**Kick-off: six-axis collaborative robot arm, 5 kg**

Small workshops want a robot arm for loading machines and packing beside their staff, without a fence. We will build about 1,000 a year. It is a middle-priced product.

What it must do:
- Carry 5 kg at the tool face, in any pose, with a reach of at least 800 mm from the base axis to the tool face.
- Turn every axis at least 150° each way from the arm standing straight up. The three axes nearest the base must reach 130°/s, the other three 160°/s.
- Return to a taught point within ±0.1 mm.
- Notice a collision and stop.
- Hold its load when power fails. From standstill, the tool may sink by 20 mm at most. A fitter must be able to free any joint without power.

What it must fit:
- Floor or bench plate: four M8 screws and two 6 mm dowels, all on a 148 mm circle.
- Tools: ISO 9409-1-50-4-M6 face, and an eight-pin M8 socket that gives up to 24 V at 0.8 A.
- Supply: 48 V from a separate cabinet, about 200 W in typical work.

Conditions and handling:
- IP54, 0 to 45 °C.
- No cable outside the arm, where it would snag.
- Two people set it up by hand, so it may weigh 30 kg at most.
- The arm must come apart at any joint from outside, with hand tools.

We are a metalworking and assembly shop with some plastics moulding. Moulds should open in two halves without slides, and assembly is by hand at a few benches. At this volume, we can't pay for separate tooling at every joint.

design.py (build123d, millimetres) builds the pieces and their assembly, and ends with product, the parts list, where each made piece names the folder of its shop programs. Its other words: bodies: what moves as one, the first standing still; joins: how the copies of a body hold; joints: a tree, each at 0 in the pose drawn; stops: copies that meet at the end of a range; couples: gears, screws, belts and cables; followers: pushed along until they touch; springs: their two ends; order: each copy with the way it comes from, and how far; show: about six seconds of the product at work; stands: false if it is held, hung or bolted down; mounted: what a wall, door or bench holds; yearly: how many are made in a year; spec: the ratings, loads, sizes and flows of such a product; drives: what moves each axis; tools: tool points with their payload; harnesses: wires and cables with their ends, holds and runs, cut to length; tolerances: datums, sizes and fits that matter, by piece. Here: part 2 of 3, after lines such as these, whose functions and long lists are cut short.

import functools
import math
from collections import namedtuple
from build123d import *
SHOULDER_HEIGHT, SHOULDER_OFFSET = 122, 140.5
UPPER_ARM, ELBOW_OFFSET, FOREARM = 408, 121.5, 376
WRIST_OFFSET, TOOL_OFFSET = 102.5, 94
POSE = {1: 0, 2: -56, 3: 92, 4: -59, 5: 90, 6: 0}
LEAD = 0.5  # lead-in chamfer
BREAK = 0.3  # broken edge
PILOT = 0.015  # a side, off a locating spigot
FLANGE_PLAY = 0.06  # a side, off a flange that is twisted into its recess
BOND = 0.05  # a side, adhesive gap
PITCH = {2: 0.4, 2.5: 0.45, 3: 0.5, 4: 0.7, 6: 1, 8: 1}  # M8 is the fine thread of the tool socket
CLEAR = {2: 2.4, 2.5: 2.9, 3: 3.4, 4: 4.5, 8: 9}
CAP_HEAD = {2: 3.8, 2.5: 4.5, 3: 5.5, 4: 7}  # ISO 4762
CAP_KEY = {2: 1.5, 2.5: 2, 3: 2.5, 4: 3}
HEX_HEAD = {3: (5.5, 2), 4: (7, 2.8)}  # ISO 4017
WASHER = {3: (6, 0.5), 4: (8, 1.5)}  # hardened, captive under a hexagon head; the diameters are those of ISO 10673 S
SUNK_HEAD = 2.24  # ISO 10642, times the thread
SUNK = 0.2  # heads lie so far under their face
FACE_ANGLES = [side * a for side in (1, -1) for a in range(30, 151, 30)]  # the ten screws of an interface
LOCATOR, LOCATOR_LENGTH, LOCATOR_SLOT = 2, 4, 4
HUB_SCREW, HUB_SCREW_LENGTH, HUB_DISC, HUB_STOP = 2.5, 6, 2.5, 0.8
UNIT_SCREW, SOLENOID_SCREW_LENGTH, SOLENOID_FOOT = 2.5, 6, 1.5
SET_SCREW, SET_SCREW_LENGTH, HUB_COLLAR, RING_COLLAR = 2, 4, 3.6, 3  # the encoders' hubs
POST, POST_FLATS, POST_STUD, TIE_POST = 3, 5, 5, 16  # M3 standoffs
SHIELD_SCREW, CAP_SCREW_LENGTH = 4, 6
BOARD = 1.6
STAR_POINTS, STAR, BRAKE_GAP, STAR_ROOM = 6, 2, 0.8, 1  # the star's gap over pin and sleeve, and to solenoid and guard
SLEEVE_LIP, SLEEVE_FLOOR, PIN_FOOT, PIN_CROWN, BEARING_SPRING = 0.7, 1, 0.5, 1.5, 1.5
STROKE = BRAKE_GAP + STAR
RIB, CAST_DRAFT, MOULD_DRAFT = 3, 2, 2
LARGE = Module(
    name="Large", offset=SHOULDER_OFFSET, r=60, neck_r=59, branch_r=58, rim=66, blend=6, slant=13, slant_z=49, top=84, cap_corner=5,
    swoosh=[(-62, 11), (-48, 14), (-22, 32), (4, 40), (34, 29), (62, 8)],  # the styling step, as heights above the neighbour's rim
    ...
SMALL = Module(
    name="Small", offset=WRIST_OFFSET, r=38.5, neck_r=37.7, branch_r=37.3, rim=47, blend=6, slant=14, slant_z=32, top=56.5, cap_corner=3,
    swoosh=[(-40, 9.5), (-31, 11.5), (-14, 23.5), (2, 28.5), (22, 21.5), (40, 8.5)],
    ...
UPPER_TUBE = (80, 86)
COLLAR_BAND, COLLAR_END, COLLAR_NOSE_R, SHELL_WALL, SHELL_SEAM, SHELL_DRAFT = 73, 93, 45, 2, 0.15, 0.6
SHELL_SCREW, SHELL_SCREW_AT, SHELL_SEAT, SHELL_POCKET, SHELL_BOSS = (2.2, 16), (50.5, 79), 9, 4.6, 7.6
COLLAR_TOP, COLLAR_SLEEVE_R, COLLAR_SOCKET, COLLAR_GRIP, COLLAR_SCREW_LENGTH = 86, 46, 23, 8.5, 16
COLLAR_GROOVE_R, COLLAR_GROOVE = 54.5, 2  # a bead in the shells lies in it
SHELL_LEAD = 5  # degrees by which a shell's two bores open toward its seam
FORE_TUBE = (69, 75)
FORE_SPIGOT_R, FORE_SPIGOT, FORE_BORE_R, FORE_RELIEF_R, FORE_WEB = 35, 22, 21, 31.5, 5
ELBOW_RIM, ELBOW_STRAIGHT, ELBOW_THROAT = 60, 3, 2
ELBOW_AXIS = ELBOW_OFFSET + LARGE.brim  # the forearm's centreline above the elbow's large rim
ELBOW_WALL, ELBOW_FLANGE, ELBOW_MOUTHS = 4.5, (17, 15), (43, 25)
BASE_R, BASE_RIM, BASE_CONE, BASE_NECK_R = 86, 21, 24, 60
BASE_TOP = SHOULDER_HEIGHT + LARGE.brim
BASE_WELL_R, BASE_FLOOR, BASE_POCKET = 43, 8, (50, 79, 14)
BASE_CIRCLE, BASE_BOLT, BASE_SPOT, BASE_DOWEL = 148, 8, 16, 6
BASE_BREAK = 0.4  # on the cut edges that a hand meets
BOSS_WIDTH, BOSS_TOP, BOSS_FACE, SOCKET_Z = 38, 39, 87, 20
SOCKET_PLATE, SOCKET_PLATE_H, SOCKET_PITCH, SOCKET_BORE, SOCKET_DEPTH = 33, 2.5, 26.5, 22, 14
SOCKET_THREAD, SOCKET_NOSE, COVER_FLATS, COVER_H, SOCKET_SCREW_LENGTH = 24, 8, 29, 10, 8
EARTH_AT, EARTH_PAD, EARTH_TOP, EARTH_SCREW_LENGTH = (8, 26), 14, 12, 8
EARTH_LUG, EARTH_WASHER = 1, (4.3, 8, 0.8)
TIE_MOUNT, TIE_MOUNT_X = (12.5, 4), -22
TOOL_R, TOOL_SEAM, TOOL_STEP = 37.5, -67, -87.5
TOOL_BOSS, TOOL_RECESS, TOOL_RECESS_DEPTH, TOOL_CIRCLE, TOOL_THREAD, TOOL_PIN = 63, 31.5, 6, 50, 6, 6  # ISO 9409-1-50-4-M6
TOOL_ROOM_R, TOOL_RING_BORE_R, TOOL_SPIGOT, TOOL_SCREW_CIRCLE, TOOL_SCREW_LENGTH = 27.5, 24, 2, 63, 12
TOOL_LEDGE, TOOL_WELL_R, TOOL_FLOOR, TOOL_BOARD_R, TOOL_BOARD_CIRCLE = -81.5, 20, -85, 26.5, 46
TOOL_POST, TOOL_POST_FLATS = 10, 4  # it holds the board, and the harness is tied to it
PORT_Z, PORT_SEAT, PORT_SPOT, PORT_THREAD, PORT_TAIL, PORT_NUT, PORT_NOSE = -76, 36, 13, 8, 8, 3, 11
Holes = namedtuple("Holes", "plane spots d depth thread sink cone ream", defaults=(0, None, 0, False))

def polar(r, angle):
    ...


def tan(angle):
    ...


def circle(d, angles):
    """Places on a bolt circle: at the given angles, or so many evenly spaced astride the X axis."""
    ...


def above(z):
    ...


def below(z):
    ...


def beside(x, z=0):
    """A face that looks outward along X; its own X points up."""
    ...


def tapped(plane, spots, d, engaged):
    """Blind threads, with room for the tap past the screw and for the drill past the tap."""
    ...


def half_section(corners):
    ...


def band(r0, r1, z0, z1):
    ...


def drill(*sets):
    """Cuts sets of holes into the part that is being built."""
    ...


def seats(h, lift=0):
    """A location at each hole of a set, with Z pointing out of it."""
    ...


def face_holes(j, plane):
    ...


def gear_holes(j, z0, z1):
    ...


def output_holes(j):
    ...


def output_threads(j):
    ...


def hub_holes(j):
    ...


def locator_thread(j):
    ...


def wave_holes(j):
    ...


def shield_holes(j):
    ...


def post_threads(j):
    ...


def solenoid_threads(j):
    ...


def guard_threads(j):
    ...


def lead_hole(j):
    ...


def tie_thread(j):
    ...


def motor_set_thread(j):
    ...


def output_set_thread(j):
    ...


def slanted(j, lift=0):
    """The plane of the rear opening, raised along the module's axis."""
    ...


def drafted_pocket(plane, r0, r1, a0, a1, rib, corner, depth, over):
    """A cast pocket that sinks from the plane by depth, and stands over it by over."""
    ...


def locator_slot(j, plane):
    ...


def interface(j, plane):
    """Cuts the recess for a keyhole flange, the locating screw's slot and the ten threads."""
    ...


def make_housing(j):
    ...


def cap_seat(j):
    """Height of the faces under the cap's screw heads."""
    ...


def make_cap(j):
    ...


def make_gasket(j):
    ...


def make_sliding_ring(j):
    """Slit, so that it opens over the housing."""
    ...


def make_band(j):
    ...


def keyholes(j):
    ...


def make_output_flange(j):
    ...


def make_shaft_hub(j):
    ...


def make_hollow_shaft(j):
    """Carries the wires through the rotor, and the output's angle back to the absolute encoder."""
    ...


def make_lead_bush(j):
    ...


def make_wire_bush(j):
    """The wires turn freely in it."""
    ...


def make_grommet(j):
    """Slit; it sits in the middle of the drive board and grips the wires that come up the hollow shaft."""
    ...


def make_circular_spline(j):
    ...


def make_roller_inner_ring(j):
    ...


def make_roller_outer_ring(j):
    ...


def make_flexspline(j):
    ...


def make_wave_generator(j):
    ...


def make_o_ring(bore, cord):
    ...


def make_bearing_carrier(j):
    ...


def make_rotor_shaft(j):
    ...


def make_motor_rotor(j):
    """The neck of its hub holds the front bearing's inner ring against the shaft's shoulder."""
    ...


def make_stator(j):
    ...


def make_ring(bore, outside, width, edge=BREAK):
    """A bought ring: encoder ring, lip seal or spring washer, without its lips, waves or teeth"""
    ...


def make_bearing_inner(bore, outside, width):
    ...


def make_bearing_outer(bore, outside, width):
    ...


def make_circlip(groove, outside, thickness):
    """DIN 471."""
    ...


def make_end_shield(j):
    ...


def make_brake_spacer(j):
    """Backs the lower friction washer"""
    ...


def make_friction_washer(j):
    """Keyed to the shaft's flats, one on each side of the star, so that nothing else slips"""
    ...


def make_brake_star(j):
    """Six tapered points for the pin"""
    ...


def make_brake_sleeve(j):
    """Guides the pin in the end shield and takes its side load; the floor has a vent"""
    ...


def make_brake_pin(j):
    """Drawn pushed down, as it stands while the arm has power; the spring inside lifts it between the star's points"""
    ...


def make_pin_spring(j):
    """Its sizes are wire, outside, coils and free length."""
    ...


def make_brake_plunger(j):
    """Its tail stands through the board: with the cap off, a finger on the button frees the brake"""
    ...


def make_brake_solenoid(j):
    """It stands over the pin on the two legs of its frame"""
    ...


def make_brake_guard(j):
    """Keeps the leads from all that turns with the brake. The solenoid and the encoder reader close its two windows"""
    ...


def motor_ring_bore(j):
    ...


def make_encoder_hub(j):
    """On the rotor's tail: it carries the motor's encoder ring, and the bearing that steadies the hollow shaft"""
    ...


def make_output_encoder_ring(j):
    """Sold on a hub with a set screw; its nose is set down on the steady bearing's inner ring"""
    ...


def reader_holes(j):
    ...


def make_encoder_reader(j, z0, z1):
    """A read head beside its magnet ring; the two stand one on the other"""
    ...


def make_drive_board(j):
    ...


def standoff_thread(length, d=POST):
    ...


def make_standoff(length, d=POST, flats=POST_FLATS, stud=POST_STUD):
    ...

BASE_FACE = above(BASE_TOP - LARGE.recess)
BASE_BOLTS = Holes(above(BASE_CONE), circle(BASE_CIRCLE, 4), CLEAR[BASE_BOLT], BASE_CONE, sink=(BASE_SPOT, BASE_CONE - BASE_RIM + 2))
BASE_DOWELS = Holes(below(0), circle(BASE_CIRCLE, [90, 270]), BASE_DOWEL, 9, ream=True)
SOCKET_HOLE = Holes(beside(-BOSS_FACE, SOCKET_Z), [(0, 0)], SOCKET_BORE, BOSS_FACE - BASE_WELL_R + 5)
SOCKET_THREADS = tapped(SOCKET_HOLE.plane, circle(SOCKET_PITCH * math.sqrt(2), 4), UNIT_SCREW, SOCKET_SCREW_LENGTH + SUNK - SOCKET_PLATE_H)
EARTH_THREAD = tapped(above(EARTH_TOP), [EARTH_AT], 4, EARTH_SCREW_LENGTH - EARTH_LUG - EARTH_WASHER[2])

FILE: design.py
@functools.cache
def base_casting(stock=0):
    lean = tan(CAST_DRAFT)
    top, face = BASE_TOP + stock, BASE_TOP - LARGE.recess
    with BuildPart() as part:
        with BuildSketch(Plane.XZ) as outline:
            Polygon((0, -stock), (BASE_R + stock * lean, -stock), (BASE_R - BASE_RIM * lean, BASE_RIM), (BASE_NECK_R + (BASE_TOP - BASE_CONE) * lean, BASE_CONE),
                    (BASE_NECK_R - stock * lean, top), (0, top), align=None)
            fillet([v for v in outline.vertices() if 0 < v.Y < face], 3)
        revolve()
        with BuildSketch(Plane.YZ.offset(-BASE_WELL_R)) as boss:
            half = BOSS_WIDTH / 2
            foot = half + (BOSS_TOP + stock) * lean
            Polygon((-foot, -stock), (foot, -stock), (half, BOSS_TOP), (-half, BOSS_TOP), align=None)
            fillet(boss.vertices().group_by(Axis.Y)[-1], 3)
        extrude(amount=BASE_WELL_R - BOSS_FACE - 2 * stock)
        with BuildSketch(Plane.XZ) as well:
            Polygon((0, BASE_FLOOR), (BASE_WELL_R - (face - BASE_FLOOR) * lean, BASE_FLOOR), (BASE_WELL_R + (top - face) * lean, top), (0, top), align=None)
            fillet(well.vertices().group_by(Axis.Y)[0].sort_by(Axis.X)[-1], 4)
        revolve(mode=Mode.SUBTRACT)
        with BuildSketch(above(BASE_FLOOR)):
            with Locations(EARTH_AT):
                Circle(EARTH_PAD / 2)
        extrude(amount=EARTH_TOP + stock - BASE_FLOOR, taper=5)
        for a0, a1 in ((-45, 0), (0, 45), (45, 90), (90, 135), (225, 270), (270, 315)):
            add(drafted_pocket(below(0), *BASE_POCKET[:2], a0, a1, BASE_SPOT + 2, 4, BASE_POCKET[2], stock + 1), mode=Mode.SUBTRACT)
    return part.part


def make_base():
    with BuildPart() as part:
        add(base_casting())
        cut_faces = (part.faces().sort_by(Axis.Z)[0], part.faces().sort_by(Axis.Z)[-1], part.faces().sort_by(Axis.X)[0])
        chamfer([edge for face in cut_faces for edge in face.outer_wire().edges()], BASE_BREAK)
        interface(LARGE, BASE_FACE)
        drill(BASE_BOLTS, BASE_DOWELS, SOCKET_HOLE, SOCKET_THREADS, EARTH_THREAD)
    return part.part


def make_base_socket():
    with BuildPart() as part:
        with BuildSketch():
            RectangleRounded(SOCKET_PLATE, SOCKET_PLATE, 3)
        extrude(amount=SOCKET_PLATE_H)
        revolve(band(0, SOCKET_BORE / 2 - 0.2, -SOCKET_DEPTH, 0))
        revolve(band(SOCKET_THREAD / 2 - 2.5, SOCKET_THREAD / 2, SOCKET_PLATE_H, SOCKET_PLATE_H + SOCKET_NOSE))
        with BuildSketch(above(SOCKET_PLATE_H)):
            with PolarLocations(5, 5):
                Circle(1)
        extrude(amount=SOCKET_NOSE - 2)
        drill(Holes(above(SOCKET_PLATE_H), SOCKET_THREADS.spots, CLEAR[UNIT_SCREW], SOCKET_PLATE_H, cone=SUNK_HEAD * UNIT_SCREW + 2 * SUNK))
    return part.part


def make_tie_mount():
    side, height = TIE_MOUNT
    with BuildPart() as part:
        with BuildSketch():
            RectangleRounded(side, side, 1)
        extrude(amount=1.2)
        with BuildSketch(Plane.XZ):
            Rectangle(6, height, align=(Align.CENTER, Align.MIN))
            Rectangle(3, height - 1.2, align=(Align.CENTER, Align.MIN), mode=Mode.SUBTRACT)
        extrude(amount=2, both=True)
    return part.part


def make_socket_cover():
    with BuildPart() as part:
        with BuildSketch():
            RegularPolygon(COVER_FLATS / 2, 6, major_radius=False)
        extrude(amount=COVER_H)
        chamfer(part.edges().group_by(Axis.Z)[-1], 1)
        revolve(band(0, SOCKET_THREAD / 2, 0, SOCKET_NOSE + 0.5), mode=Mode.SUBTRACT)
    return part.part


# ---------------------------------------------------------------- upper arm; Z counts from the joint's axis
COLLAR_HOLES = Holes(above(LARGE.face + COLLAR_GRIP), circle(LARGE.face_circle, FACE_ANGLES), CLEAR[LARGE.face_screw], COLLAR_GRIP)
COLLAR_LOCATOR = tapped(beside(LARGE.flange_r - FLANGE_PLAY, LARGE.face + LARGE.recess / 2), [(0, 0)], LOCATOR, LOCATOR_LENGTH)
TUBE_STOP = COLLAR_TOP - COLLAR_SOCKET
SHELL_SCREW_SEAT = Plane((SHELL_SCREW_AT[0], SHELL_SEAT, SHELL_SCREW_AT[1]), z_dir=(0, 1, 0)).location
HALVES = [Rot(0, 0, angle) for angle in (0, 180)]


def collar_profile():
    j, bore, socket = LARGE, UPPER_TUBE[0] / 2, UPPER_TUBE[1] / 2 + BOND
    spigot, rim, plate = j.flange_r - FLANGE_PLAY, j.branch_r - SHELL_WALL - LEAD, j.face + COLLAR_GRIP
    return [(bore, j.face, LEAD), (spigot, j.face, LEAD), (spigot, j.rim), (rim, j.rim), (rim, plate, BREAK), (COLLAR_SLEEVE_R, plate, BREAK),
            (COLLAR_SLEEVE_R, COLLAR_TOP, LEAD), (socket, COLLAR_TOP, LEAD), (socket, TUBE_STOP), (bore, TUBE_STOP)]


def make_collar():
    with BuildPart() as part:
        revolve(half_section(collar_profile()))
        revolve(band(COLLAR_GROOVE_R, LARGE.branch_r, LARGE.rim, LARGE.rim + COLLAR_GROOVE), mode=Mode.SUBTRACT)
        drill(COLLAR_HOLES, COLLAR_LOCATOR)
    return part.part


def along_shell_screw(side, corners):
    """A body of revolution about one of a shell's two screw axes, from (r, y) corners."""
    return Pos(side * SHELL_SCREW_AT[0], 0, SHELL_SCREW_AT[1]) * Rot(-90, 0, 0) * Solid.revolve(half_section(corners).face(), 360, Axis.Z)


def shell_ends():
    """The planes of a shell's two ends, which face each other and lean for draft."""
    return [Plane((0, 0, z), z_dir=(0, -tan(SHELL_DRAFT), side)) for z, side in ((LARGE.rim + SHELL_SEAM, 1), (COLLAR_END, -1))]


@functools.cache
def shell_skin():
    foot, r, pocket, far = LARGE.rim, LARGE.branch_r, SHELL_POCKET / 2, 30
    with BuildPart() as part:
        revolve(half_section([(0, foot), (r, foot), (r, COLLAR_BAND, 1.5), (COLLAR_NOSE_R, COLLAR_END), (0, COLLAR_END)]), revolution_arc=180)
        for end in shell_ends():
            split(bisect_by=end)
        split(bisect_by=Plane.XZ.offset(-SHELL_SEAM), keep=Keep.BOTTOM)
        for side in (1, -1):
            with BuildSketch(Plane.XZ.offset(-SHELL_SEAT)):
                SlotCenterPoint((side * r, SHELL_SCREW_AT[1]), (side * SHELL_SCREW_AT[0], SHELL_SCREW_AT[1]), 2 * pocket)
            extrude(amount=-far, taper=-1, mode=Mode.SUBTRACT)
    return part.part


def shell_bore(r, z):
    """A half round that runs out to the seam in two tangents: they lead the shell on, and the mould shuts off on them."""
    (x, y), mouth = polar(r, SHELL_LEAD), r / polar(1, SHELL_LEAD)[0]
    with BuildSketch(above(z)) as sketch:
        with BuildLine():
            ThreePointArc((x, y), (0, r), (-x, y))
            Polyline((-x, y), (-mouth, 0), (mouth, 0), (x, y))
        make_face()
    return sketch.sketch


@functools.cache
def shell_room():
    """The hollow, less the two bosses; one has the screw's clearance hole, the other its pilot."""
    r, bore, boss = LARGE.branch_r - SHELL_WALL, UPPER_TUBE[1] / 2, SHELL_BOSS / 2
    bead, back = COLLAR_GROOVE_R + BREAK, LARGE.rim + COLLAR_GROOVE
    with BuildPart() as part:
        revolve(half_section([(0, LARGE.rim), (bead, LARGE.rim), (bead, back - BREAK), (r, back), (r, COLLAR_BAND - 0.6),
                              (bore + 0.5, COLLAR_END - SHELL_WALL), (bore, COLLAR_END - SHELL_WALL), (bore, COLLAR_END), (0, COLLAR_END)]), revolution_arc=180)
        extrude(shell_bore(bead, LARGE.rim), amount=COLLAR_GROOVE)
        extrude(shell_bore(bore, COLLAR_END), amount=-SHELL_WALL)
        for end in shell_ends():
            split(bisect_by=end)
        for side, hole in ((1, SHELL_SCREW[0] + 0.3), (-1, 0.75 * SHELL_SCREW[0])):
            add(along_shell_screw(side, [(0, 0), (boss - 0.5, 0), (boss + 0.1, 45), (0, 45)]), mode=Mode.SUBTRACT)
            add(along_shell_screw(side, [(0, 0), (hole / 2 + SHELL_SEAT * tan(SHELL_DRAFT), 0), (hole / 2, SHELL_SEAT), (0, SHELL_SEAT)]))
    return part.part


def make_collar_shell():
    """Two like halves close round the tube and cover the collar's screws."""
    with BuildPart() as part:
        add(shell_skin())
        add(shell_room(), mode=Mode.SUBTRACT)
    return part.part


def upper_tube_profile():
    bore, r = UPPER_TUBE[0] / 2, UPPER_TUBE[1] / 2
    return [(bore, TUBE_STOP), (r, TUBE_STOP, LEAD), (r, UPPER_ARM - TUBE_STOP, LEAD), (bore, UPPER_ARM - TUBE_STOP)]


def make_upper_tube():
    with BuildPart() as part:
        revolve(half_section(upper_tube_profile()))
    return part.part


# ---------------------------------------------------------------- elbow and forearm
ELBOW_FACES = (Plane((0, 0, LARGE.recess), x_dir=(-1, 0, 0), z_dir=(0, 0, -1)), Plane((ELBOW_RIM - SMALL.recess, 0, ELBOW_AXIS), x_dir=(0, 1, 0), z_dir=(1, 0, 0)))


def elbow_sections(wall):
    """Circles that fan through a quarter turn, from the joint's diameter down to the forearm's."""
    r0, r1, end = LARGE.neck_r, FORE_TUBE[1] / 2, ELBOW_RIM - ELBOW_STRAIGHT
    sections = []
    for angle in range(0, 91, 15):
        c, s = polar(1, angle)
        back = Vector(-r0 + (r0 + end) * (1 - c), 0, ELBOW_STRAIGHT + (ELBOW_AXIS + r1 - ELBOW_STRAIGHT) * s)
        throat = Vector(r0 + (end - r0) * angle / 90 - 2 * ELBOW_THROAT * s * c, 0, ELBOW_STRAIGHT + (ELBOW_AXIS - r1 - ELBOW_STRAIGHT) * s)
        across = throat - back
        with BuildSketch(Plane((back + throat) / 2, x_dir=across, z_dir=across.cross(Vector(0, 1, 0)))) as sketch:
            Circle(across.length / 2 - wall)
        sections.append(sketch.sketch)
    return sections


@functools.cache
def elbow_skin(stock=0):
    sections = elbow_sections(0)
    with BuildPart() as part:
        loft(sections)
        extrude(sections[0], amount=-ELBOW_STRAIGHT - stock)
        extrude(sections[-1], amount=ELBOW_STRAIGHT + stock)
    return part.part


@functools.cache
def elbow_room(past=1):
    """The hollow, with a flange for the threads left at each mouth"""
    with BuildPart() as part:
        loft(elbow_sections(ELBOW_WALL))
        split(bisect_by=above(ELBOW_FLANGE[0]))
        split(bisect_by=Plane.YZ.offset(ELBOW_RIM - ELBOW_FLANGE[1]), keep=Keep.BOTTOM)
        revolve(band(0, ELBOW_MOUTHS[0], -past, ELBOW_FLANGE[0] + 1))
        with BuildSketch(beside(ELBOW_RIM + past, ELBOW_AXIS)):
            Circle(ELBOW_MOUTHS[1])
        extrude(amount=-ELBOW_FLANGE[1] - past - 1)
    return part.part


def make_elbow():
    with BuildPart() as part:
        add(elbow_skin())
        add(elbow_room(), mode=Mode.SUBTRACT)
        interface(LARGE, ELBOW_FACES[0])
        interface(SMALL, ELBOW_FACES[1])
    return part.part


def forearm_flange_profile():
    j, spigot, tail = SMALL, FORE_SPIGOT_R - BOND, SMALL.end + FORE_SPIGOT
    return [(FORE_BORE_R, j.front, 1), (j.flange_r - FLANGE_PLAY, j.front, BREAK), (j.flange_r - FLANGE_PLAY, j.mouth), (j.ring_r, j.mouth),
            (j.ring_r, j.end), (spigot, j.end), (spigot, tail, 1),
            (FORE_RELIEF_R, tail, LEAD), (FORE_RELIEF_R, j.mouth + FORE_WEB), (FORE_BORE_R, j.mouth + FORE_WEB, 1)]


def make_forearm_flange():
    with BuildPart() as part:
        revolve(half_section(forearm_flange_profile()))
        revolve(band(SMALL.hub_r, SMALL.r, SMALL.lip, SMALL.mouth), mode=Mode.SUBTRACT)  # the spanner's groove
        extrude(keyholes(SMALL), amount=SMALL.plate, mode=Mode.SUBTRACT)
        drill(locator_thread(SMALL))
    return part.part


FORE_START, FORE_END = ELBOW_RIM + SMALL.end - SMALL.brim, FOREARM - SMALL.rim - SMALL.end + SMALL.brim


def forearm_tube_profile():
    bore, r, socket = FORE_TUBE[0] / 2, FORE_TUBE[1] / 2, FORE_SPIGOT + 1
    return [(FORE_SPIGOT_R, FORE_START, LEAD), (r, FORE_START), (r, FORE_END), (FORE_SPIGOT_R, FORE_END, LEAD), (FORE_SPIGOT_R, FORE_END - socket),
            (bore, FORE_END - socket), (bore, FORE_START + socket), (FORE_SPIGOT_R, FORE_START + socket)]


def make_forearm_tube():
    with BuildPart() as part:
        revolve(half_section(forearm_tube_profile()))
    return part.part


# ---------------------------------------------------------------- tool end, in the last module's coordinates; its X points to the socket
TOOL_SCREW_SPOTS = circle(TOOL_SCREW_CIRCLE, [side * a for side in (1, -1) for a in (45, 75, 105, 135, 165)])
TOOL_RING_H = SMALL.front - TOOL_SEAM
TOOL_RING_THREADS = Holes(above(SMALL.front), circle(SMALL.face_circle, FACE_ANGLES), SMALL.face_screw, TOOL_RING_H, TOOL_RING_H)
TOOL_RING_HOLES = Holes(above(SMALL.front), TOOL_SCREW_SPOTS, CLEAR[HUB_SCREW], TOOL_RING_H, cone=SUNK_HEAD * HUB_SCREW + 2 * SUNK)
TOOL_SEAM_THREADS = tapped(above(TOOL_SEAM), TOOL_SCREW_SPOTS, HUB_SCREW, TOOL_SCREW_LENGTH + SUNK - TOOL_RING_H)
TOOL_BOARD_THREADS = tapped(above(TOOL_LEDGE), circle(TOOL_BOARD_CIRCLE, [80, 180, 280]), UNIT_SCREW, SOLENOID_SCREW_LENGTH - BOARD)
TOOL_THREADS = tapped(below(-TOOL_OFFSET), circle(TOOL_CIRCLE, 4), TOOL_THREAD, 6.4)
TOOL_PIN_HOLE = Holes(below(-TOOL_OFFSET), circle(TOOL_CIRCLE, [0]), TOOL_PIN, 7, ream=True)
PORT_HOLE = Holes(beside(TOOL_R, PORT_Z), [(0, 0)], PORT_THREAD, 11, 11, sink=(PORT_SPOT, TOOL_R - PORT_SEAT))


def tool_ring_profile():
    j, spigot, nose = SMALL, TOOL_ROOM_R - PILOT, TOOL_SEAM - TOOL_SPIGOT
    return [(TOOL_RING_BORE_R, nose, LEAD), (spigot, nose, LEAD), (spigot, TOOL_SEAM), (TOOL_R, TOOL_SEAM, BREAK), (TOOL_R, j.brim, BREAK), (j.flange_r, j.brim, BREAK),
            (j.flange_r, j.front), (TOOL_RING_BORE_R, j.front, LEAD)]


def make_tool_ring():
    with BuildPart() as part:
        revolve(half_section(tool_ring_profile()))
        extrude(locator_slot(SMALL, above(SMALL.front)), amount=SMALL.recess, mode=Mode.SUBTRACT)
        drill(TOOL_RING_THREADS, TOOL_RING_HOLES)
    return part.part


def tool_flange_profile():
    face, recess = -TOOL_OFFSET, TOOL_RECESS_DEPTH - TOOL_OFFSET
    return [(TOOL_RECESS / 2, face, LEAD), (TOOL_BOSS / 2, face, LEAD), (TOOL_BOSS / 2, TOOL_STEP), (TOOL_R, TOOL_STEP, 1.5), (TOOL_R, TOOL_SEAM, BREAK), (TOOL_ROOM_R, TOOL_SEAM, LEAD),
            (TOOL_ROOM_R, TOOL_LEDGE), (TOOL_WELL_R, TOOL_LEDGE), (TOOL_WELL_R, TOOL_FLOOR), (0, TOOL_FLOOR), (0, recess), (TOOL_RECESS / 2, recess)]


def make_tool_flange():
    with BuildPart() as part:
        revolve(half_section(tool_flange_profile()))
        drill(TOOL_SEAM_THREADS, TOOL_BOARD_THREADS, TOOL_THREADS, TOOL_PIN_HOLE, PORT_HOLE)
    return part.part


def make_tool_board():
    with BuildPart() as part:
        with BuildSketch():
            Circle(TOOL_BOARD_R)
            with Locations(*TOOL_BOARD_THREADS.spots):
                Circle((UNIT_SCREW + 0.2) / 2, mode=Mode.SUBTRACT)
        extrude(amount=BOARD)
    return part.part


def make_tool_socket():
    """M8, eight pins, IEC 61076-2-104."""
    with BuildPart() as part:
        with BuildSketch():
            RegularPolygon(5, 6, major_radius=False)
        extrude(amount=PORT_NUT)
        revolve(band(0, PORT_THREAD / 2, -PORT_TAIL, 0))
        revolve(band(PORT_THREAD / 2 - 1, PORT_THREAD / 2, PORT_NUT, PORT_NUT + PORT_NOSE - 1.5))
    return part.part


def make_tool_socket_cap():
    with BuildPart() as part:
        revolve(half_section([(PORT_THREAD / 2, 0), (5, 0), (5, PORT_NOSE, LEAD), (0, PORT_NOSE), (0, PORT_NOSE - 1), (PORT_THREAD / 2, PORT_NOSE - 1)]))
        with PolarLocations(5.1, 24):
            Box(0.5, 0.5, 3 * PORT_NOSE, rotation=(0, 0, 45), mode=Mode.SUBTRACT)
    return part.part


# ---------------------------------------------------------------- screws
def key_socket(flats, z):
    with BuildSketch(above(z)) as sketch:
        RegularPolygon(flats / 2, 6, major_radius=False)
    return sketch.sketch


def make_cap_screw(d, length):
    with BuildPart() as part:
        revolve(half_section([(0, -length), (d / 2, -length, d / 10), (d / 2, 0), (CAP_HEAD[d] / 2, 0), (CAP_HEAD[d] / 2, d, d / 10), (0, d)]))
        extrude(key_socket(CAP_KEY[d], d), amount=-0.55 * d, mode=Mode.SUBTRACT)
    return part.part


def make_hex_screw(d, length):
    """With its captive washer, whose underside is the origin."""
    washer, thick = WASHER[d]
    with BuildPart() as part:
        extrude(key_socket(HEX_HEAD[d][0], thick), amount=HEX_HEAD[d][1])
        revolve(half_section([(0, thick - length), (d / 2, thick - length, d / 10), (d / 2, 0), (washer / 2, 0), (washer / 2, thick), (0, thick)]))
    return part.part


def make_set_screw(d, length):
    with BuildPart() as part:
        revolve(half_section([(0, -length), (d / 2, -length, d / 8), (d / 2, 0), (0, 0)]))
        extrude(key_socket(0.45 * d, 0), amount=-0.55 * d, mode=Mode.SUBTRACT)
    return part.part


def make_tapping_screw(d, length):
    with BuildPart() as part:
        revolve(half_section([(0, -length), (d / 2, -length, d / 4), (d / 2, 0), (0.95 * d, 0), (0.95 * d, 0.75 * d, d / 4), (0, 0.75 * d)]))
        with BuildSketch(above(0.75 * d)):
            for angle in (0, 90):
                Rectangle(d, d / 5, rotation=angle)
        extrude(amount=-d / 2, mode=Mode.SUBTRACT)
    return part.part


def make_countersunk_screw(d, length):
    head = SUNK_HEAD * d / 2
    with BuildPart() as part:
        revolve(half_section([(0, -length), (d / 2, -length, d / 10), (d / 2, d / 2 - head), (head, 0), (0, 0)]))
        extrude(key_socket(0.6 * d, 0), amount=-0.44 * d, mode=Mode.SUBTRACT)
    return part.part


# ---------------------------------------------------------------- where the modules stand
def frame(origin, z, x):
    return Plane(origin, x_dir=x, z_dir=z).location


def mate(j):
    """From a housing to the keyhole flange in its branch."""
    return frame((j.offset, 0, 0), (1, 0, 0), (0, 0, 1))


SIZE = {1: LARGE, 2: LARGE, 3: LARGE, 4: SMALL, 5: SMALL, 6: SMALL}
HOUSING, OUTPUT = {}, {}
OUTPUT[1] = frame((0, 0, SHOULDER_HEIGHT), (0, 0, 1), (0, 1, 0))
BASE_AT = OUTPUT[1] * Pos(0, 0, -SHOULDER_HEIGHT)
HOUSING[1] = OUTPUT[1] * Rot(0, 0, POSE[1])
OUTPUT[2] = HOUSING[1] * mate(LARGE)
HOUSING[2] = OUTPUT[2] * Rot(0, 0, POSE[2])
HOUSING[3] = HOUSING[2] * Pos(UPPER_ARM, 0, 0) * Rot(0, 0, 180)
COLLARS_AT = [HOUSING[n] * frame((0, 0, 0), (1, 0, 0), (0, 0, 1)) for n in (2, 3)]
OUTPUT[3] = HOUSING[3] * Rot(0, 0, POSE[3])
ELBOW_AT = OUTPUT[3] * frame((0, 0, LARGE.brim), (0, 0, -1), (-1, 0, 0))
FOREARM_AT = ELBOW_AT * frame((0, 0, ELBOW_AXIS), (1, 0, 0), (0, 1, 0))
HOUSING[4] = ELBOW_AT * frame((FOREARM, 0, ELBOW_AXIS), (0, 0, 1), (-1, 0, 0))
FORE_FLANGES_AT = [ELBOW_AT * ELBOW_FACES[1].location * Pos(0, 0, -SMALL.front), HOUSING[4] * mate(SMALL)]
for n in (4, 5):
    OUTPUT[n] = HOUSING[n] * Rot(0, 0, POSE[n])
    HOUSING[n + 1] = OUTPUT[n] * mate(SMALL).inverse()
TOOL_AT = OUTPUT[6] = HOUSING[6] * Rot(0, 0, 180 + POSE[6])
SOCKET_AT = BASE_AT * SOCKET_HOLE.plane.location
PORT_AT = TOOL_AT * beside(PORT_SEAT, PORT_Z).location
LARGE_FLANGES = [OUTPUT[1], OUTPUT[2], OUTPUT[3]]
SMALL_FLANGES = [*FORE_FLANGES_AT, OUTPUT[4], OUTPUT[5], OUTPUT[6]]


def copies(frames, piece, places=(Location(),)):
    return [at * place * piece for at in frames for place in places]


def fixed(j, piece, z=0, angle=0, places=None):
    """A piece in each of the three housings of one size."""
    return copies([HOUSING[n] for n in SIZE if SIZE[n] is j], piece, places or [Pos(0, 0, z) * Rot(0, 0, angle)])


def turning(j, piece, z=0, places=None):
    """A piece on each of the three outputs of one size."""
    return copies([OUTPUT[n] for n in SIZE if SIZE[n] is j], piece, places or [Pos(0, 0, z)])


def on_pin(j, piece, z=0):
    """A piece on the axis of each brake pin of one size."""
    return fixed(j, piece, places=[Rot(0, 0, j.brake_angle) * Pos(j.pin_r, 0, z)])


def heads(h):
    """Where the screws of a set of counterbored holes bear."""
    return seats(h, -h.sink[1])


if __name__ == "__main__":
    assembly = Compound(children=[
        BASE_AT * make_base(),  # Base-1
        SOCKET_AT * make_base_socket(),  # Base socket-1
        SOCKET_AT * Pos(0, 0, SOCKET_PLATE_H) * make_socket_cover(),  # Socket cover-1
        *copies([BASE_AT], make_countersunk_screw(UNIT_SCREW, SOCKET_SCREW_LENGTH), seats(SOCKET_THREADS, SOCKET_PLATE_H - SUNK)),  # Socket screw
        *copies([BASE_AT], make_cap_screw(EARTH_THREAD.d, EARTH_SCREW_LENGTH), seats(EARTH_THREAD, EARTH_LUG + EARTH_WASHER[2])),  # Earth screw
        *copies([BASE_AT], make_ring(*EARTH_WASHER, 0), seats(EARTH_THREAD, EARTH_LUG)),  # Earth lock washer
        BASE_AT * Pos(TIE_MOUNT_X, 0, BASE_FLOOR) * make_tie_mount(),  # Tie mount-1
        *copies(COLLARS_AT, make_collar()),  # Collar
        *copies(COLLARS_AT, make_cap_screw(LARGE.face_screw, COLLAR_SCREW_LENGTH), seats(COLLAR_HOLES)),  # Collar screw
        *copies(COLLARS_AT, make_collar_shell(), HALVES),  # Collar shell
        *copies(COLLARS_AT, make_tapping_screw(*SHELL_SCREW), [half * SHELL_SCREW_SEAT for half in HALVES]),  # Collar shell screw
        COLLARS_AT[0] * make_upper_tube(),  # Upper arm tube-1
        ELBOW_AT * make_elbow(),  # Elbow-1
        *copies(FORE_FLANGES_AT, make_forearm_flange()),  # Forearm flange
        *copies(FORE_FLANGES_AT, make_sliding_ring(SMALL)),  # Forearm backing ring
        *copies(FORE_FLANGES_AT, make_band(SMALL)),  # Forearm band
        FOREARM_AT * make_forearm_tube(),  # Forearm tube-1
        *copies(LARGE_FLANGES, make_cap_screw(LOCATOR, LOCATOR_LENGTH), seats(locator_thread(LARGE))),  # Locating screw
        *copies(SMALL_FLANGES, make_cap_screw(LOCATOR, LOCATOR_LENGTH), seats(locator_thread(SMALL))),  # Locating screw
        *copies(COLLARS_AT, make_cap_screw(LOCATOR, LOCATOR_LENGTH), seats(COLLAR_LOCATOR)),  # Locating screw
        TOOL_AT * make_tool_ring(),  # Tool ring-1
        TOOL_AT * make_tool_flange(),  # Tool flange-1
        TOOL_AT * Pos(0, 0, TOOL_LEDGE) * make_tool_board(),  # Tool board-1
        *copies([TOOL_AT], make_countersunk_screw(HUB_SCREW, TOOL_SCREW_LENGTH), seats(TOOL_RING_HOLES, -SUNK)),  # Tool ring screw
        *copies([TOOL_AT], make_cap_screw(UNIT_SCREW, SOLENOID_SCREW_LENGTH), seats(TOOL_BOARD_THREADS, BOARD)[::2]),  # Tool board screw
        TOOL_AT * seats(TOOL_BOARD_THREADS, BOARD)[1] * Rot(0, 0, 30) * make_standoff(TOOL_POST, UNIT_SCREW, TOOL_POST_FLATS, SOLENOID_SCREW_LENGTH),  # Tool tie post-1
        PORT_AT * make_tool_socket(),  # Tool socket-1
        PORT_AT * Pos(0, 0, PORT_NUT) * make_tool_socket_cap(),  # Tool socket cap-1
        *fixed(LARGE, make_housing(LARGE)),  # Large housing
        *fixed(LARGE, make_cap(LARGE)),  # Large cap
        *fixed(LARGE, make_gasket(LARGE), places=[slanted(LARGE).location]),  # Large cap gasket
        *fixed(LARGE, make_sliding_ring(LARGE)),  # Large sliding ring
        *fixed(LARGE, make_band(LARGE)),  # Large sealing band
        *turning(LARGE, make_output_flange(LARGE)),  # Large output flange
        *turning(LARGE, make_shaft_hub(LARGE)),  # Large shaft hub
        *turning(LARGE, make_hollow_shaft(LARGE)),  # Large hollow shaft

        *turning(LARGE, make_wire_bush(LARGE), places=[below(LARGE.front).location]),  # Large wire bush
        *turning(LARGE, make_circular_spline(LARGE)),  # Large circular spline
        *turning(LARGE, make_o_ring(*LARGE.spline_ring), LARGE.spline_z + 0.4 * LARGE.spline_ring[1]),  # Large output O-ring
        *turning(LARGE, make_roller_inner_ring(LARGE)),  # Large crossed roller inner ring
        *fixed(LARGE, make_roller_outer_ring(LARGE)),  # Large crossed roller outer ring
        *fixed(LARGE, make_flexspline(LARGE)),  # Large flexspline
        *fixed(LARGE, make_wave_generator(LARGE)),  # Large wave generator
        *fixed(LARGE, make_o_ring(*LARGE.o_ring), LARGE.carrier_z - 0.4 * LARGE.o_ring[1]),  # Large gear O-ring
        *fixed(LARGE, make_ring(*LARGE.tube_seal), LARGE.wave_z),  # Large inner lip seal
        *fixed(LARGE, make_bearing_carrier(LARGE)),  # Large bearing carrier
        *fixed(LARGE, make_ring(*LARGE.seal), LARGE.seal_z),  # Large lip seal
        *fixed(LARGE, make_bearing_inner(*LARGE.front_bearing), LARGE.bearing_z),  # Large front bearing inner ring
        *fixed(LARGE, make_bearing_outer(*LARGE.front_bearing), LARGE.bearing_z),  # Large front bearing outer ring
        *fixed(LARGE, make_bearing_inner(*LARGE.rear_bearing), LARGE.rear_z),  # Large rear bearing inner ring
        *fixed(LARGE, make_bearing_outer(*LARGE.rear_bearing), LARGE.rear_z),  # Large rear bearing outer ring
        *fixed(LARGE, make_ring(LARGE.rear_bearing[1] - 3.6, LARGE.rear_bearing[1] - 0.6, BEARING_SPRING, 0), LARGE.rear_z + LARGE.rear_bearing[2]),  # Large bearing wave washer
        *fixed(LARGE, make_rotor_shaft(LARGE)),  # Large rotor shaft
        *fixed(LARGE, make_motor_rotor(LARGE)),  # Large motor rotor
        *fixed(LARGE, make_stator(LARGE)),  # Large motor stator
        *fixed(LARGE, make_end_shield(LARGE)),  # Large end shield
        *fixed(LARGE, make_lead_bush(LARGE), places=seats(lead_hole(LARGE))),  # Large lead bush
        *fixed(LARGE, make_brake_spacer(LARGE)),  # Large brake spacer
        *fixed(LARGE, make_brake_star(LARGE), LARGE.star_z),  # Large brake star
        *fixed(LARGE, make_friction_washer(LARGE), places=[Pos(0, 0, LARGE.star_z + z) for z in (-LARGE.lining[1], STAR)]),  # Large friction washer
        *fixed(LARGE, make_ring(*LARGE.spring, 0), LARGE.spring_z),  # Large brake spring
        *fixed(LARGE, make_circlip(*LARGE.clip), LARGE.clip_z),  # Large circlip
        *on_pin(LARGE, make_brake_sleeve(LARGE)),  # Large brake sleeve
        *on_pin(LARGE, make_pin_spring(LARGE), LARGE.pin_floor),  # Large pin spring
        *on_pin(LARGE, make_brake_pin(LARGE)),  # Large brake pin
        *on_pin(LARGE, make_brake_solenoid(LARGE)),  # Large brake solenoid
        *on_pin(LARGE, make_brake_plunger(LARGE)),  # Large brake plunger
        *fixed(LARGE, make_encoder_hub(LARGE)),  # Large encoder hub
        *fixed(LARGE, make_bearing_inner(*LARGE.steady), LARGE.encoder_z),  # Large steady bearing inner ring
        *fixed(LARGE, make_bearing_outer(*LARGE.steady), LARGE.encoder_z),  # Large steady bearing outer ring
        *fixed(LARGE, make_ring(motor_ring_bore(LARGE), 2 * LARGE.encoder_r, LARGE.encoder_h - 0.5), LARGE.encoder_z),  # Large motor encoder ring
        *fixed(LARGE, make_set_screw(SET_SCREW, SET_SCREW_LENGTH), places=seats(motor_set_thread(LARGE))),  # Large hub set screw
        *fixed(LARGE, make_brake_guard(LARGE)),  # Large brake guard
        *fixed(LARGE, make_cap_screw(UNIT_SCREW, SOLENOID_SCREW_LENGTH), places=seats(guard_threads(LARGE), SOLENOID_FOOT)),  # Large guard screw
        *fixed(LARGE, make_output_encoder_ring(LARGE)),  # Large output encoder ring
        *fixed(LARGE, make_set_screw(SET_SCREW, SET_SCREW_LENGTH), places=seats(output_set_thread(LARGE))),  # Large ring set screw
        *fixed(LARGE, make_encoder_reader(LARGE, LARGE.deck, LARGE.absolute_z - 0.5), 0, LARGE.reader_angle),  # Large motor encoder reader
        *fixed(LARGE, make_encoder_reader(LARGE, LARGE.absolute_z - 0.5, LARGE.absolute_z + LARGE.encoder_h), 0, LARGE.reader_angle),  # Large output encoder reader
        *fixed(LARGE, make_drive_board(LARGE), LARGE.board_z),  # Large drive board
        *fixed(LARGE, make_grommet(LARGE), LARGE.board_z),  # Large wire grommet
        *fixed(LARGE, make_standoff(TIE_POST), places=[at * Rot(0, 0, 30) for at in seats(tie_thread(LARGE))]),  # Large tie post
        *fixed(LARGE, make_standoff(LARGE.board_z - LARGE.deck), places=seats(post_threads(LARGE))),  # Large board standoff
        *fixed(LARGE, make_standoff(LARGE.cap_post), places=seats(post_threads(LARGE), LARGE.board_z + BOARD - LARGE.deck)),  # Large cap standoff
        *fixed(LARGE, make_cap_screw(POST, CAP_SCREW_LENGTH), places=seats(post_threads(LARGE), cap_seat(LARGE) - LARGE.deck)),  # Large cap screw
        *fixed(LARGE, make_cap_screw(LARGE.gear_screw, LARGE.gear_screw_length), places=seats(gear_holes(LARGE, LARGE.outer_z, LARGE.hat_z))),  # Large gear screw
        *turning(LARGE, make_cap_screw(LARGE.gear_screw, LARGE.output_screw_length), places=heads(output_holes(LARGE))),  # Large output screw
        *fixed(LARGE, make_cap_screw(LARGE.wave_screw, LARGE.wave_screw_length), places=heads(wave_holes(LARGE))),  # Large wave generator screw with thread lock
        *turning(LARGE, make_countersunk_screw(HUB_SCREW, HUB_SCREW_LENGTH), places=seats(hub_holes(LARGE))),  # Large hub screw
        *fixed(LARGE, make_cap_screw(SHIELD_SCREW, LARGE.shield_screw_length), places=heads(shield_holes(LARGE))),  # Large shield screw with thread lock
        *fixed(LARGE, make_cap_screw(UNIT_SCREW, SOLENOID_SCREW_LENGTH), places=seats(solenoid_threads(LARGE), SOLENOID_FOOT)),  # Large solenoid screw
        *fixed(LARGE, make_cap_screw(UNIT_SCREW, LARGE.reader_screw_length), places=[Rot(0, 0, LARGE.reader_angle) * at for at in heads(reader_holes(LARGE))]),  # Large reader screw
        *copies(LARGE_FLANGES, make_hex_screw(LARGE.face_screw, LARGE.face_screw_length), seats(face_holes(LARGE, above(LARGE.lip)))),  # Large interface screw
        *fixed(SMALL, make_housing(SMALL)),  # Small housing
        *fixed(SMALL, make_cap(SMALL)),  # Small cap
        *fixed(SMALL, make_gasket(SMALL), places=[slanted(SMALL).location]),  # Small cap gasket
        *fixed(SMALL, make_sliding_ring(SMALL)),  # Small sliding ring
        *fixed(SMALL, make_band(SMALL)),  # Small sealing band
        *turning(SMALL, make_output_flange(SMALL)),  # Small output flange
        *turning(SMALL, make_shaft_hub(SMALL)),  # Small shaft hub
        *turning(SMALL, make_hollow_shaft(SMALL)),  # Small hollow shaft
        *turning(SMALL, make_wire_bush(SMALL), places=[below(SMALL.front).location]),  # Small wire bush
        *turning(SMALL, make_circular_spline(SMALL)),  # Small circular spline
        *turning(SMALL, make_o_ring(*SMALL.spline_ring), SMALL.spline_z + 0.4 * SMALL.spline_ring[1]),  # Small output O-ring
        *turning(SMALL, make_roller_inner_ring(SMALL)),  # Small crossed roller inner ring
        *fixed(SMALL, make_roller_outer_ring(SMALL)),  # Small crossed roller outer ring
        *fixed(SMALL, make_flexspline(SMALL)),  # Small flexspline
        *fixed(SMALL, make_wave_generator(SMALL)),  # Small wave generator
        *fixed(SMALL, make_o_ring(*SMALL.o_ring), SMALL.carrier_z - 0.4 * SMALL.o_ring[1]),  # Small gear O-ring
        *fixed(SMALL, make_ring(*SMALL.tube_seal), SMALL.wave_z),  # Small inner lip seal
        *fixed(SMALL, make_bearing_carrier(SMALL)),  # Small bearing carrier
        *fixed(SMALL, make_ring(*SMALL.seal), SMALL.seal_z),  # Small lip seal
        *fixed(SMALL, make_bearing_inner(*SMALL.front_bearing), SMALL.bearing_z),  # Small front bearing inner ring
        *fixed(SMALL, make_bearing_outer(*SMALL.front_bearing), SMALL.bearing_z),  # Small front bearing outer ring
        *fixed(SMALL, make_bearing_inner(*SMALL.rear_bearing), SMALL.rear_z),  # Small rear bearing inner ring
        *fixed(SMALL, make_bearing_outer(*SMALL.rear_bearing), SMALL.rear_z),  # Small rear bearing outer ring
        *fixed(SMALL, make_ring(SMALL.rear_bearing[1] - 3.6, SMALL.rear_bearing[1] - 0.6, BEARING_SPRING, 0), SMALL.rear_z + SMALL.rear_bearing[2]),  # Small bearing wave washer
        *fixed(SMALL, make_rotor_shaft(SMALL)),  # Small rotor shaft
        *fixed(SMALL, make_motor_rotor(SMALL)),  # Small motor rotor
        *fixed(SMALL, make_stator(SMALL)),  # Small motor stator
        *fixed(SMALL, make_end_shield(SMALL)),  # Small end shield
        *fixed(SMALL, make_lead_bush(SMALL), places=seats(lead_hole(SMALL))),  # Small lead bush
        *fixed(SMALL, make_brake_spacer(SMALL)),  # Small brake spacer
        *fixed(SMALL, make_brake_star(SMALL), SMALL.star_z),  # Small brake star
        *fixed(SMALL, make_friction_washer(SMALL), places=[Pos(0, 0, SMALL.star_z + z) for z in (-SMALL.lining[1], STAR)]),  # Small friction washer
        *fixed(SMALL, make_ring(*SMALL.spring, 0), SMALL.spring_z),  # Small brake spring
        *fixed(SMALL, make_circlip(*SMALL.clip), SMALL.clip_z),  # Small circlip
        *on_pin(SMALL, make_brake_sleeve(SMALL)),  # Small brake sleeve
        *on_pin(SMALL, make_pin_spring(SMALL), SMALL.pin_floor),  # Small pin spring
        *on_pin(SMALL, make_brake_pin(SMALL)),  # Small brake pin
        *on_pin(SMALL, make_brake_solenoid(SMALL)),  # Small brake solenoid
        *on_pin(SMALL, make_brake_plunger(SMALL)),  # Small brake plunger
        *fixed(SMALL, make_encoder_hub(SMALL)),  # Small encoder hub
        *fixed(SMALL, make_bearing_inner(*SMALL.steady), SMALL.encoder_z),  # Small steady bearing inner ring
        *fixed(SMALL, make_bearing_outer(*SMALL.steady), SMALL.encoder_z),  # Small steady bearing outer ring
        *fixed(SMALL, make_ring(motor_ring_bore(SMALL), 2 * SMALL.encoder_r, SMALL.encoder_h - 0.5), SMALL.encoder_z),  # Small motor encoder ring
        *fixed(SMALL, make_set_screw(SET_SCREW, SET_SCREW_LENGTH), places=seats(motor_set_thread(SMALL))),  # Small hub set screw
        *fixed(SMALL, make_brake_guard(SMALL)),  # Small brake guard
        *fixed(SMALL, make_cap_screw(UNIT_SCREW, SOLENOID_SCREW_LENGTH), places=seats(guard_threads(SMALL), SOLENOID_FOOT)),  # Small guard screw
        *fixed(SMALL, make_output_encoder_ring(SMALL)),  # Small output encoder ring
        *fixed(SMALL, make_set_screw(SET_SCREW, SET_SCREW_LENGTH), places=seats(output_set_thread(SMALL))),  # Small ring set screw
        *fixed(SMALL, make_encoder_reader(SMALL, SMALL.deck, SMALL.absolute_z - 0.5), 0, SMALL.reader_angle),  # Small motor encoder reader
        *fixed(SMALL, make_encoder_reader(SMALL, SMALL.absolute_z - 0.5, SMALL.absolute_z + SMALL.encoder_h), 0, SMALL.reader_angle),  # Small output encoder reader
        *fixed(SMALL, make_drive_board(SMALL), SMALL.board_z),  # Small drive board
        *fixed(SMALL, make_grommet(SMALL), SMALL.board_z),  # Small wire grommet
        *fixed(SMALL, make_standoff(TIE_POST), places=[at * Rot(0, 0, 30) for at in seats(tie_thread(SMALL))]),  # Small tie post
        *fixed(SMALL, make_standoff(SMALL.board_z - SMALL.deck), places=seats(post_threads(SMALL))),  # Small board standoff
        *fixed(SMALL, make_standoff(SMALL.cap_post), places=seats(post_threads(SMALL), SMALL.board_z + BOARD - SMALL.deck)),  # Small cap standoff
        *fixed(SMALL, make_cap_screw(POST, CAP_SCREW_LENGTH), places=seats(post_threads(SMALL), cap_seat(SMALL) - SMALL.deck)),  # Small cap screw
        *fixed(SMALL, make_cap_screw(SMALL.gear_screw, SMALL.gear_screw_length), places=seats(gear_holes(SMALL, SMALL.outer_z, SMALL.hat_z))),  # Small gear screw
        *turning(SMALL, make_cap_screw(SMALL.gear_screw, SMALL.output_screw_length), places=heads(output_holes(SMALL))),  # Small output screw
        *fixed(SMALL, make_cap_screw(SMALL.wave_screw, SMALL.wave_screw_length), places=heads(wave_holes(SMALL))),  # Small wave generator screw with thread lock
        *turning(SMALL, make_countersunk_screw(HUB_SCREW, HUB_SCREW_LENGTH), places=seats(hub_holes(SMALL))),  # Small hub screw
        *fixed(SMALL, make_cap_screw(SHIELD_SCREW, SMALL.shield_screw_length), places=heads(shield_holes(SMALL))),  # Small shield screw with thread lock
        *fixed(SMALL, make_cap_screw(UNIT_SCREW, SOLENOID_SCREW_LENGTH), places=seats(solenoid_threads(SMALL), SOLENOID_FOOT)),  # Small solenoid screw
        *fixed(SMALL, make_cap_screw(UNIT_SCREW, SMALL.reader_screw_length), places=[Rot(0, 0, SMALL.reader_angle) * at for at in heads(reader_holes(SMALL))]),  # Small reader screw
        *copies(SMALL_FLANGES, make_hex_screw(SMALL.face_screw, SMALL.face_screw_length), seats(face_holes(SMALL, above(SMALL.lip)))),  # Small interface screw
    ])


# ---------------------------------------------------------------- the product
ORANGE, GREY, SILVER, BLACK = "#f09a08 paint", "#66686b paint", "aluminium", "#26262a plastic"
CASTING = "aluminium A356"  # the grade is A356-T6: solution treated at 540 C, quenched and aged before machining, 230 MPa at least
BAR = "aluminium 6061-T6"
JOINT = {1: "base", 2: "shoulder", 3: "elbow", 4: "wrist 1", 5: "wrist 2", 6: "wrist 3"}
LINK = ["foot", "shoulder link", "upper arm", "forearm", "wrist 1 link", "wrist 2 link", "tool end"]
HOUSING_LINK = {n: LINK[n if n < 3 else n - 1] for n in SIZE}  # the first two modules stand on their outputs
OUTPUT_LINK = {n: LINK[n - 1 if n < 3 else n] for n in SIZE}


def point(at, x=0, y=0, z=0):
    return [round(v, 3) for v in (at * Pos(x, y, z)).position]


def way(at, x=0, y=0, z=0):
    return [round(v, 6) for v in (at * Pos(x, y, z)).position - at.position]


def names(piece, count, lot=0):
    return [f"{piece}-{lot * count + k + 1}" for k in range(count)]


def of(n, *pieces):
    """The copies of these pieces in module n."""
    j = SIZE[n]
    posts = len(j.post_angles)
    counts = {"gear screw": j.gear_screws, "output screw": j.output_screws, "wave generator screw with thread lock": 4, "hub screw": 4, "shield screw with thread lock": 4,
              "solenoid screw": 2, "guard screw": 2, "reader screw": 2, "friction washer": 2, "board standoff": posts, "cap standoff": posts, "cap screw": posts}
    return [name for piece in pieces for name in names(f"{j.name} {piece}", counts.get(piece, 1), (n - 1) % 3)]


def one(n, piece):
    return of(n, piece)[0]


def hex_screws(k):
    """The ten screws of the k-th keyhole flange, counted from the base."""
    return names("Large interface screw", 10, k - 1) if k < 4 else names("Small interface screw", 10, k - 4)


def made(name, material, finish, **more):
    return {name: {"folder": name.lower().replace(" ", "_"), "material": material, "finish": finish, **more}}


def bought(name, what, material, finish, grams, **more):
    return {name: {"bought": what, "material": material, "finish": finish, "grams": grams, **more}}


def screw(name, standard, d, length, finish="blackened steel"):
    # Screws that carry the arm are class 12.9 (M4 at 4 N m, M3 at 1.6). All screws in metal get thread lock, and the caps' a nylon patch; few names say so
    # The collars' M4 get only 2.5 N m, as their heads bear on 6061: 4.2 kN on 18 mm2 makes 233 MPa, and at 3.1 kN the ten still pass 233 N m by friction.
    return {name: {"bought": f"{standard} M{d}x{length}", "finish": finish}}


def thread(male, d, pitch, z0, z1):
    return {"male": male, "d": d, "pitch": pitch, "from": [0, 0, z0], "to": [0, 0, z1]}


def threads(h):
    return [{"male": False, "d": h.d, "pitch": PITCH[h.d], "from": point(at), "to": point(at, z=-h.thread)} for at in seats(h)]


def module_pieces(j):
    s, k = j.name + " ", j is SMALL
    size = lambda sizes: " x ".join(f"{v:g}" for v in sizes)
    gear = (f"strain wave gear unit, hat type, high-torque series, size {j.gear}, ratio {j.ratio - 1}, with sealed crossed roller bearing, "
            + ("140 N m average, 217 peak, 395 momentary", "14 N m average, 36 peak, 70 momentary")[k])
    motor = f"frameless servo motor {2 * j.stator_r} x {j.core_h}, 48 V, " + ("520 W, 1.65 N m rated, 4.1 N m peak", "85 W, 0.26 N m rated, 0.63 N m peak")[k]
    # With the coil at 100 C and the supply 5% low, 53% of these forces are left: 4.7 N (wrist 2.6) to start against the spring's 2.1 (1.1), and 4.2 N (2.6) to hold against 2.9 (1.8).
    brake = (f"push solenoid on feet, {size(j.solenoid)}, {STROKE:g} stroke, 64 ohm, class F; at 20 C a 48 V pulse of 0.1 s gives "
             + ("9 N from the start of the stroke, and 1.5 W hold 8 N", "5 N from the start of the stroke, and 1.2 W hold 5 N")[k])
    spring = ("nested wave spring washer 20.4 x 26, 4 high when free, 250 N at 2", "wave spring washer 15.4 x 20, 2.3 high when free, 60 N at 0.8")[k]
    incremental, absolute = f"incremental magnetic ring encoder {2 * j.encoder_r:g} mm, 3.3 V", f"absolute magnetic ring encoder {2 * j.encoder_r:g} mm, 17 bit SSI, 3.3 V"
    standoff = lambda name, length: bought(s + name, f"hexagon standoff M3 x {length:g}, male and female", "brass", "nickel", round(0.17 * length, 1),
                                           threads=[thread(True, POST, PITCH[POST], 0, -POST_STUD), *threads(standoff_thread(length))])
    return {
        **made(s + "housing", CASTING, ORANGE),
        **made(s + "cap", "ABS", BLACK),
        **made(s + "cap gasket", "foam", "black rubber"),  # closed-cell EPDM
        **made(s + "sliding ring", "acetal (POM)", "black plastic", flexible=True),
        **made(s + "sealing band", "rubber NBR", "black rubber"),
        **made(s + "output flange", "aluminium 7075-T6", "black anodised aluminium"),
        **made(s + "shaft hub", BAR, SILVER),
        **made(s + "hollow shaft", "steel C45", "chrome"),
        **made(s + "bearing carrier", BAR, SILVER),
        **made(s + "rotor shaft", "steel C45", "blackened steel"),
        **made(s + "end shield", BAR, SILVER),
        **made(s + "brake spacer", "brass C360", "brass"),
        **made(s + "brake star", "stainless steel 420", "stainless steel"),
        **made(s + "friction washer", "phosphor bronze", "bronze"),
        **made(s + "brake sleeve", "phosphor bronze", "bronze"),
        **made(s + "brake pin", "alloy steel 42CrMo4", "steel"),
        **made(s + "brake guard", "PA6-GF30", "black plastic"),
        **made(s + "pin spring", "spring steel", "steel"),
        **made(s + "encoder hub", "stainless steel 303", "stainless steel"),
        **made(s + "drive board", "FR4", "green plastic"),
        **bought(s + "lead bush", f"barbed nylon bush {j.lead_hole - 1.5} x {j.lead_hole} x {j.deck - j.rear_z + 1}", "PA6", "white plastic", (0.4, 0.2)[k]),
        **bought(s + "wire grommet", f"slit cable grommet for a {j.board_hole} hole in {BOARD} sheet", "rubber NBR", "grey rubber", 0.3),
        **bought(s + "wire bush", f"barbed nylon bush for a {j.tube[0]} bore", "PA6", "white plastic", (0.4, 0.2)[k]),
        **bought(s + "circular spline", gear, "steel", "steel", (190, 40)[k]),
        **bought(s + "crossed roller inner ring", gear, "steel", "steel", (450, 115)[k], threads=threads(output_threads(j))),
        **bought(s + "crossed roller outer ring", gear, "steel", "blackened steel", (440, 150)[k]),
        **bought(s + "flexspline", gear, "steel", "steel", (130, 42)[k]),
        **bought(s + "wave generator", gear, "steel", "steel", (190, 35)[k]),
        s + "gear O-ring": {"bought": f"ORING {j.o_ring[0]}x{j.o_ring[1]}", "material": "rubber NBR"},
        s + "output O-ring": {"bought": f"ORING {j.spline_ring[0]}x{j.spline_ring[1]}", "material": "rubber NBR"},
        **bought(s + "inner lip seal", f"rotary shaft lip seal NBR {size(j.tube_seal)}", "rubber NBR", "black rubber", 1),
        **bought(s + "lip seal", f"rotary shaft lip seal NBR {size(j.seal)}", "rubber NBR", "black rubber", (6, 3)[k]),
        **{f"{s}{end} bearing {ring} ring": {"bought": f"BEARING {number}"} for end, number in zip(("front", "rear"), j.bearings) for ring in ("inner", "outer")},
        **{name: entry for ring in ("inner", "outer") for name, entry in
           bought(f"{s}steady bearing {ring} ring", f"thin ball bearing {j.bearings[2]} ZZ, {size(j.steady)}", "steel", "steel", (1.7, 0.9)[k]).items()},
        **bought(s + "bearing wave washer", f"bearing preload wave washer for a {j.rear_bearing[1]} bore, 3 high when free", "spring steel", "blackened steel", 0.5),
        **bought(s + "motor rotor", motor, "steel", "steel", (395, 68)[k]),
        **bought(s + "motor stator", motor, "steel", "copper", (970, 198)[k]),
        **bought(s + "brake spring", spring, "spring steel", "blackened steel", (2, 0.3)[k]),
        **bought(s + "circlip", f"circlip DIN 471 {j.rear_bearing[0]} x {j.clip[2]}", "spring steel", "blackened steel", (1.3, 0.7)[k]),
        **bought(s + "brake solenoid", brake, "steel", "zinc steel", (38, 12.5)[k]),
        **bought(s + "brake plunger", brake, "steel", "steel", (3.6, 1.4)[k]),
        **bought(s + "motor encoder ring", incremental, "PA6", "dark grey plastic", (12, 3)[k]),
        **bought(s + "motor encoder reader", incremental, "PA6", "dark grey plastic", (10, 5)[k]),
        **bought(s + "output encoder ring", absolute, "steel", "steel", (36, 13)[k], threads=threads(output_set_thread(j))),
        **bought(s + "output encoder reader", absolute, "PA6", "dark grey plastic", (10, 5)[k]),
        **standoff("tie post", TIE_POST),
        **standoff("board standoff", j.board_z - j.deck),
        **standoff("cap standoff", j.cap_post),
        **screw(s + "cap screw", "ISO4762", POST, CAP_SCREW_LENGTH),
        **screw(s + "gear screw", "ISO4762", j.gear_screw, j.gear_screw_length),
        **screw(s + "output screw", "ISO4762", j.gear_screw, j.output_screw_length),
        **screw(s + "wave generator screw with thread lock", "ISO4762", j.wave_screw, j.wave_screw_length),
        **screw(s + "hub screw", "ISO10642", HUB_SCREW, HUB_SCREW_LENGTH, "stainless steel"),
        **screw(s + "shield screw with thread lock", "ISO4762", SHIELD_SCREW, j.shield_screw_length),
        **screw(s + "solenoid screw", "ISO4762", UNIT_SCREW, SOLENOID_SCREW_LENGTH),
        **screw(s + "guard screw", "ISO4762", UNIT_SCREW, SOLENOID_SCREW_LENGTH),
        **screw(s + "reader screw", "ISO4762", UNIT_SCREW, j.reader_screw_length),
        **screw(s + "hub set screw", "ISO4026", SET_SCREW, SET_SCREW_LENGTH),
        **screw(s + "ring set screw", "ISO4026", SET_SCREW, SET_SCREW_LENGTH),
        # The washer bears on 25 mm2 (M3: 14) beside its keyhole's slot: under 270 MPa. Ten M4 pass 375 N m by friction, ten M3 120.
        # It pulls 5 to 6.7 kN (2.7 to 3.6); its 7.5 mm (5.5) of thread in the T6 casting bear 10.7 kN (5.9).
        **bought(s + "interface screw", f"hexagon head screw M{j.face_screw}x{j.face_screw_length}, 12.9, with captive washer {size(WASHER[j.face_screw])}", "steel", "blackened steel", (2.6, 1)[k],
                 threads=[thread(True, j.face_screw, PITCH[j.face_screw], 0, WASHER[j.face_screw][1] - j.face_screw_length)]),
    }
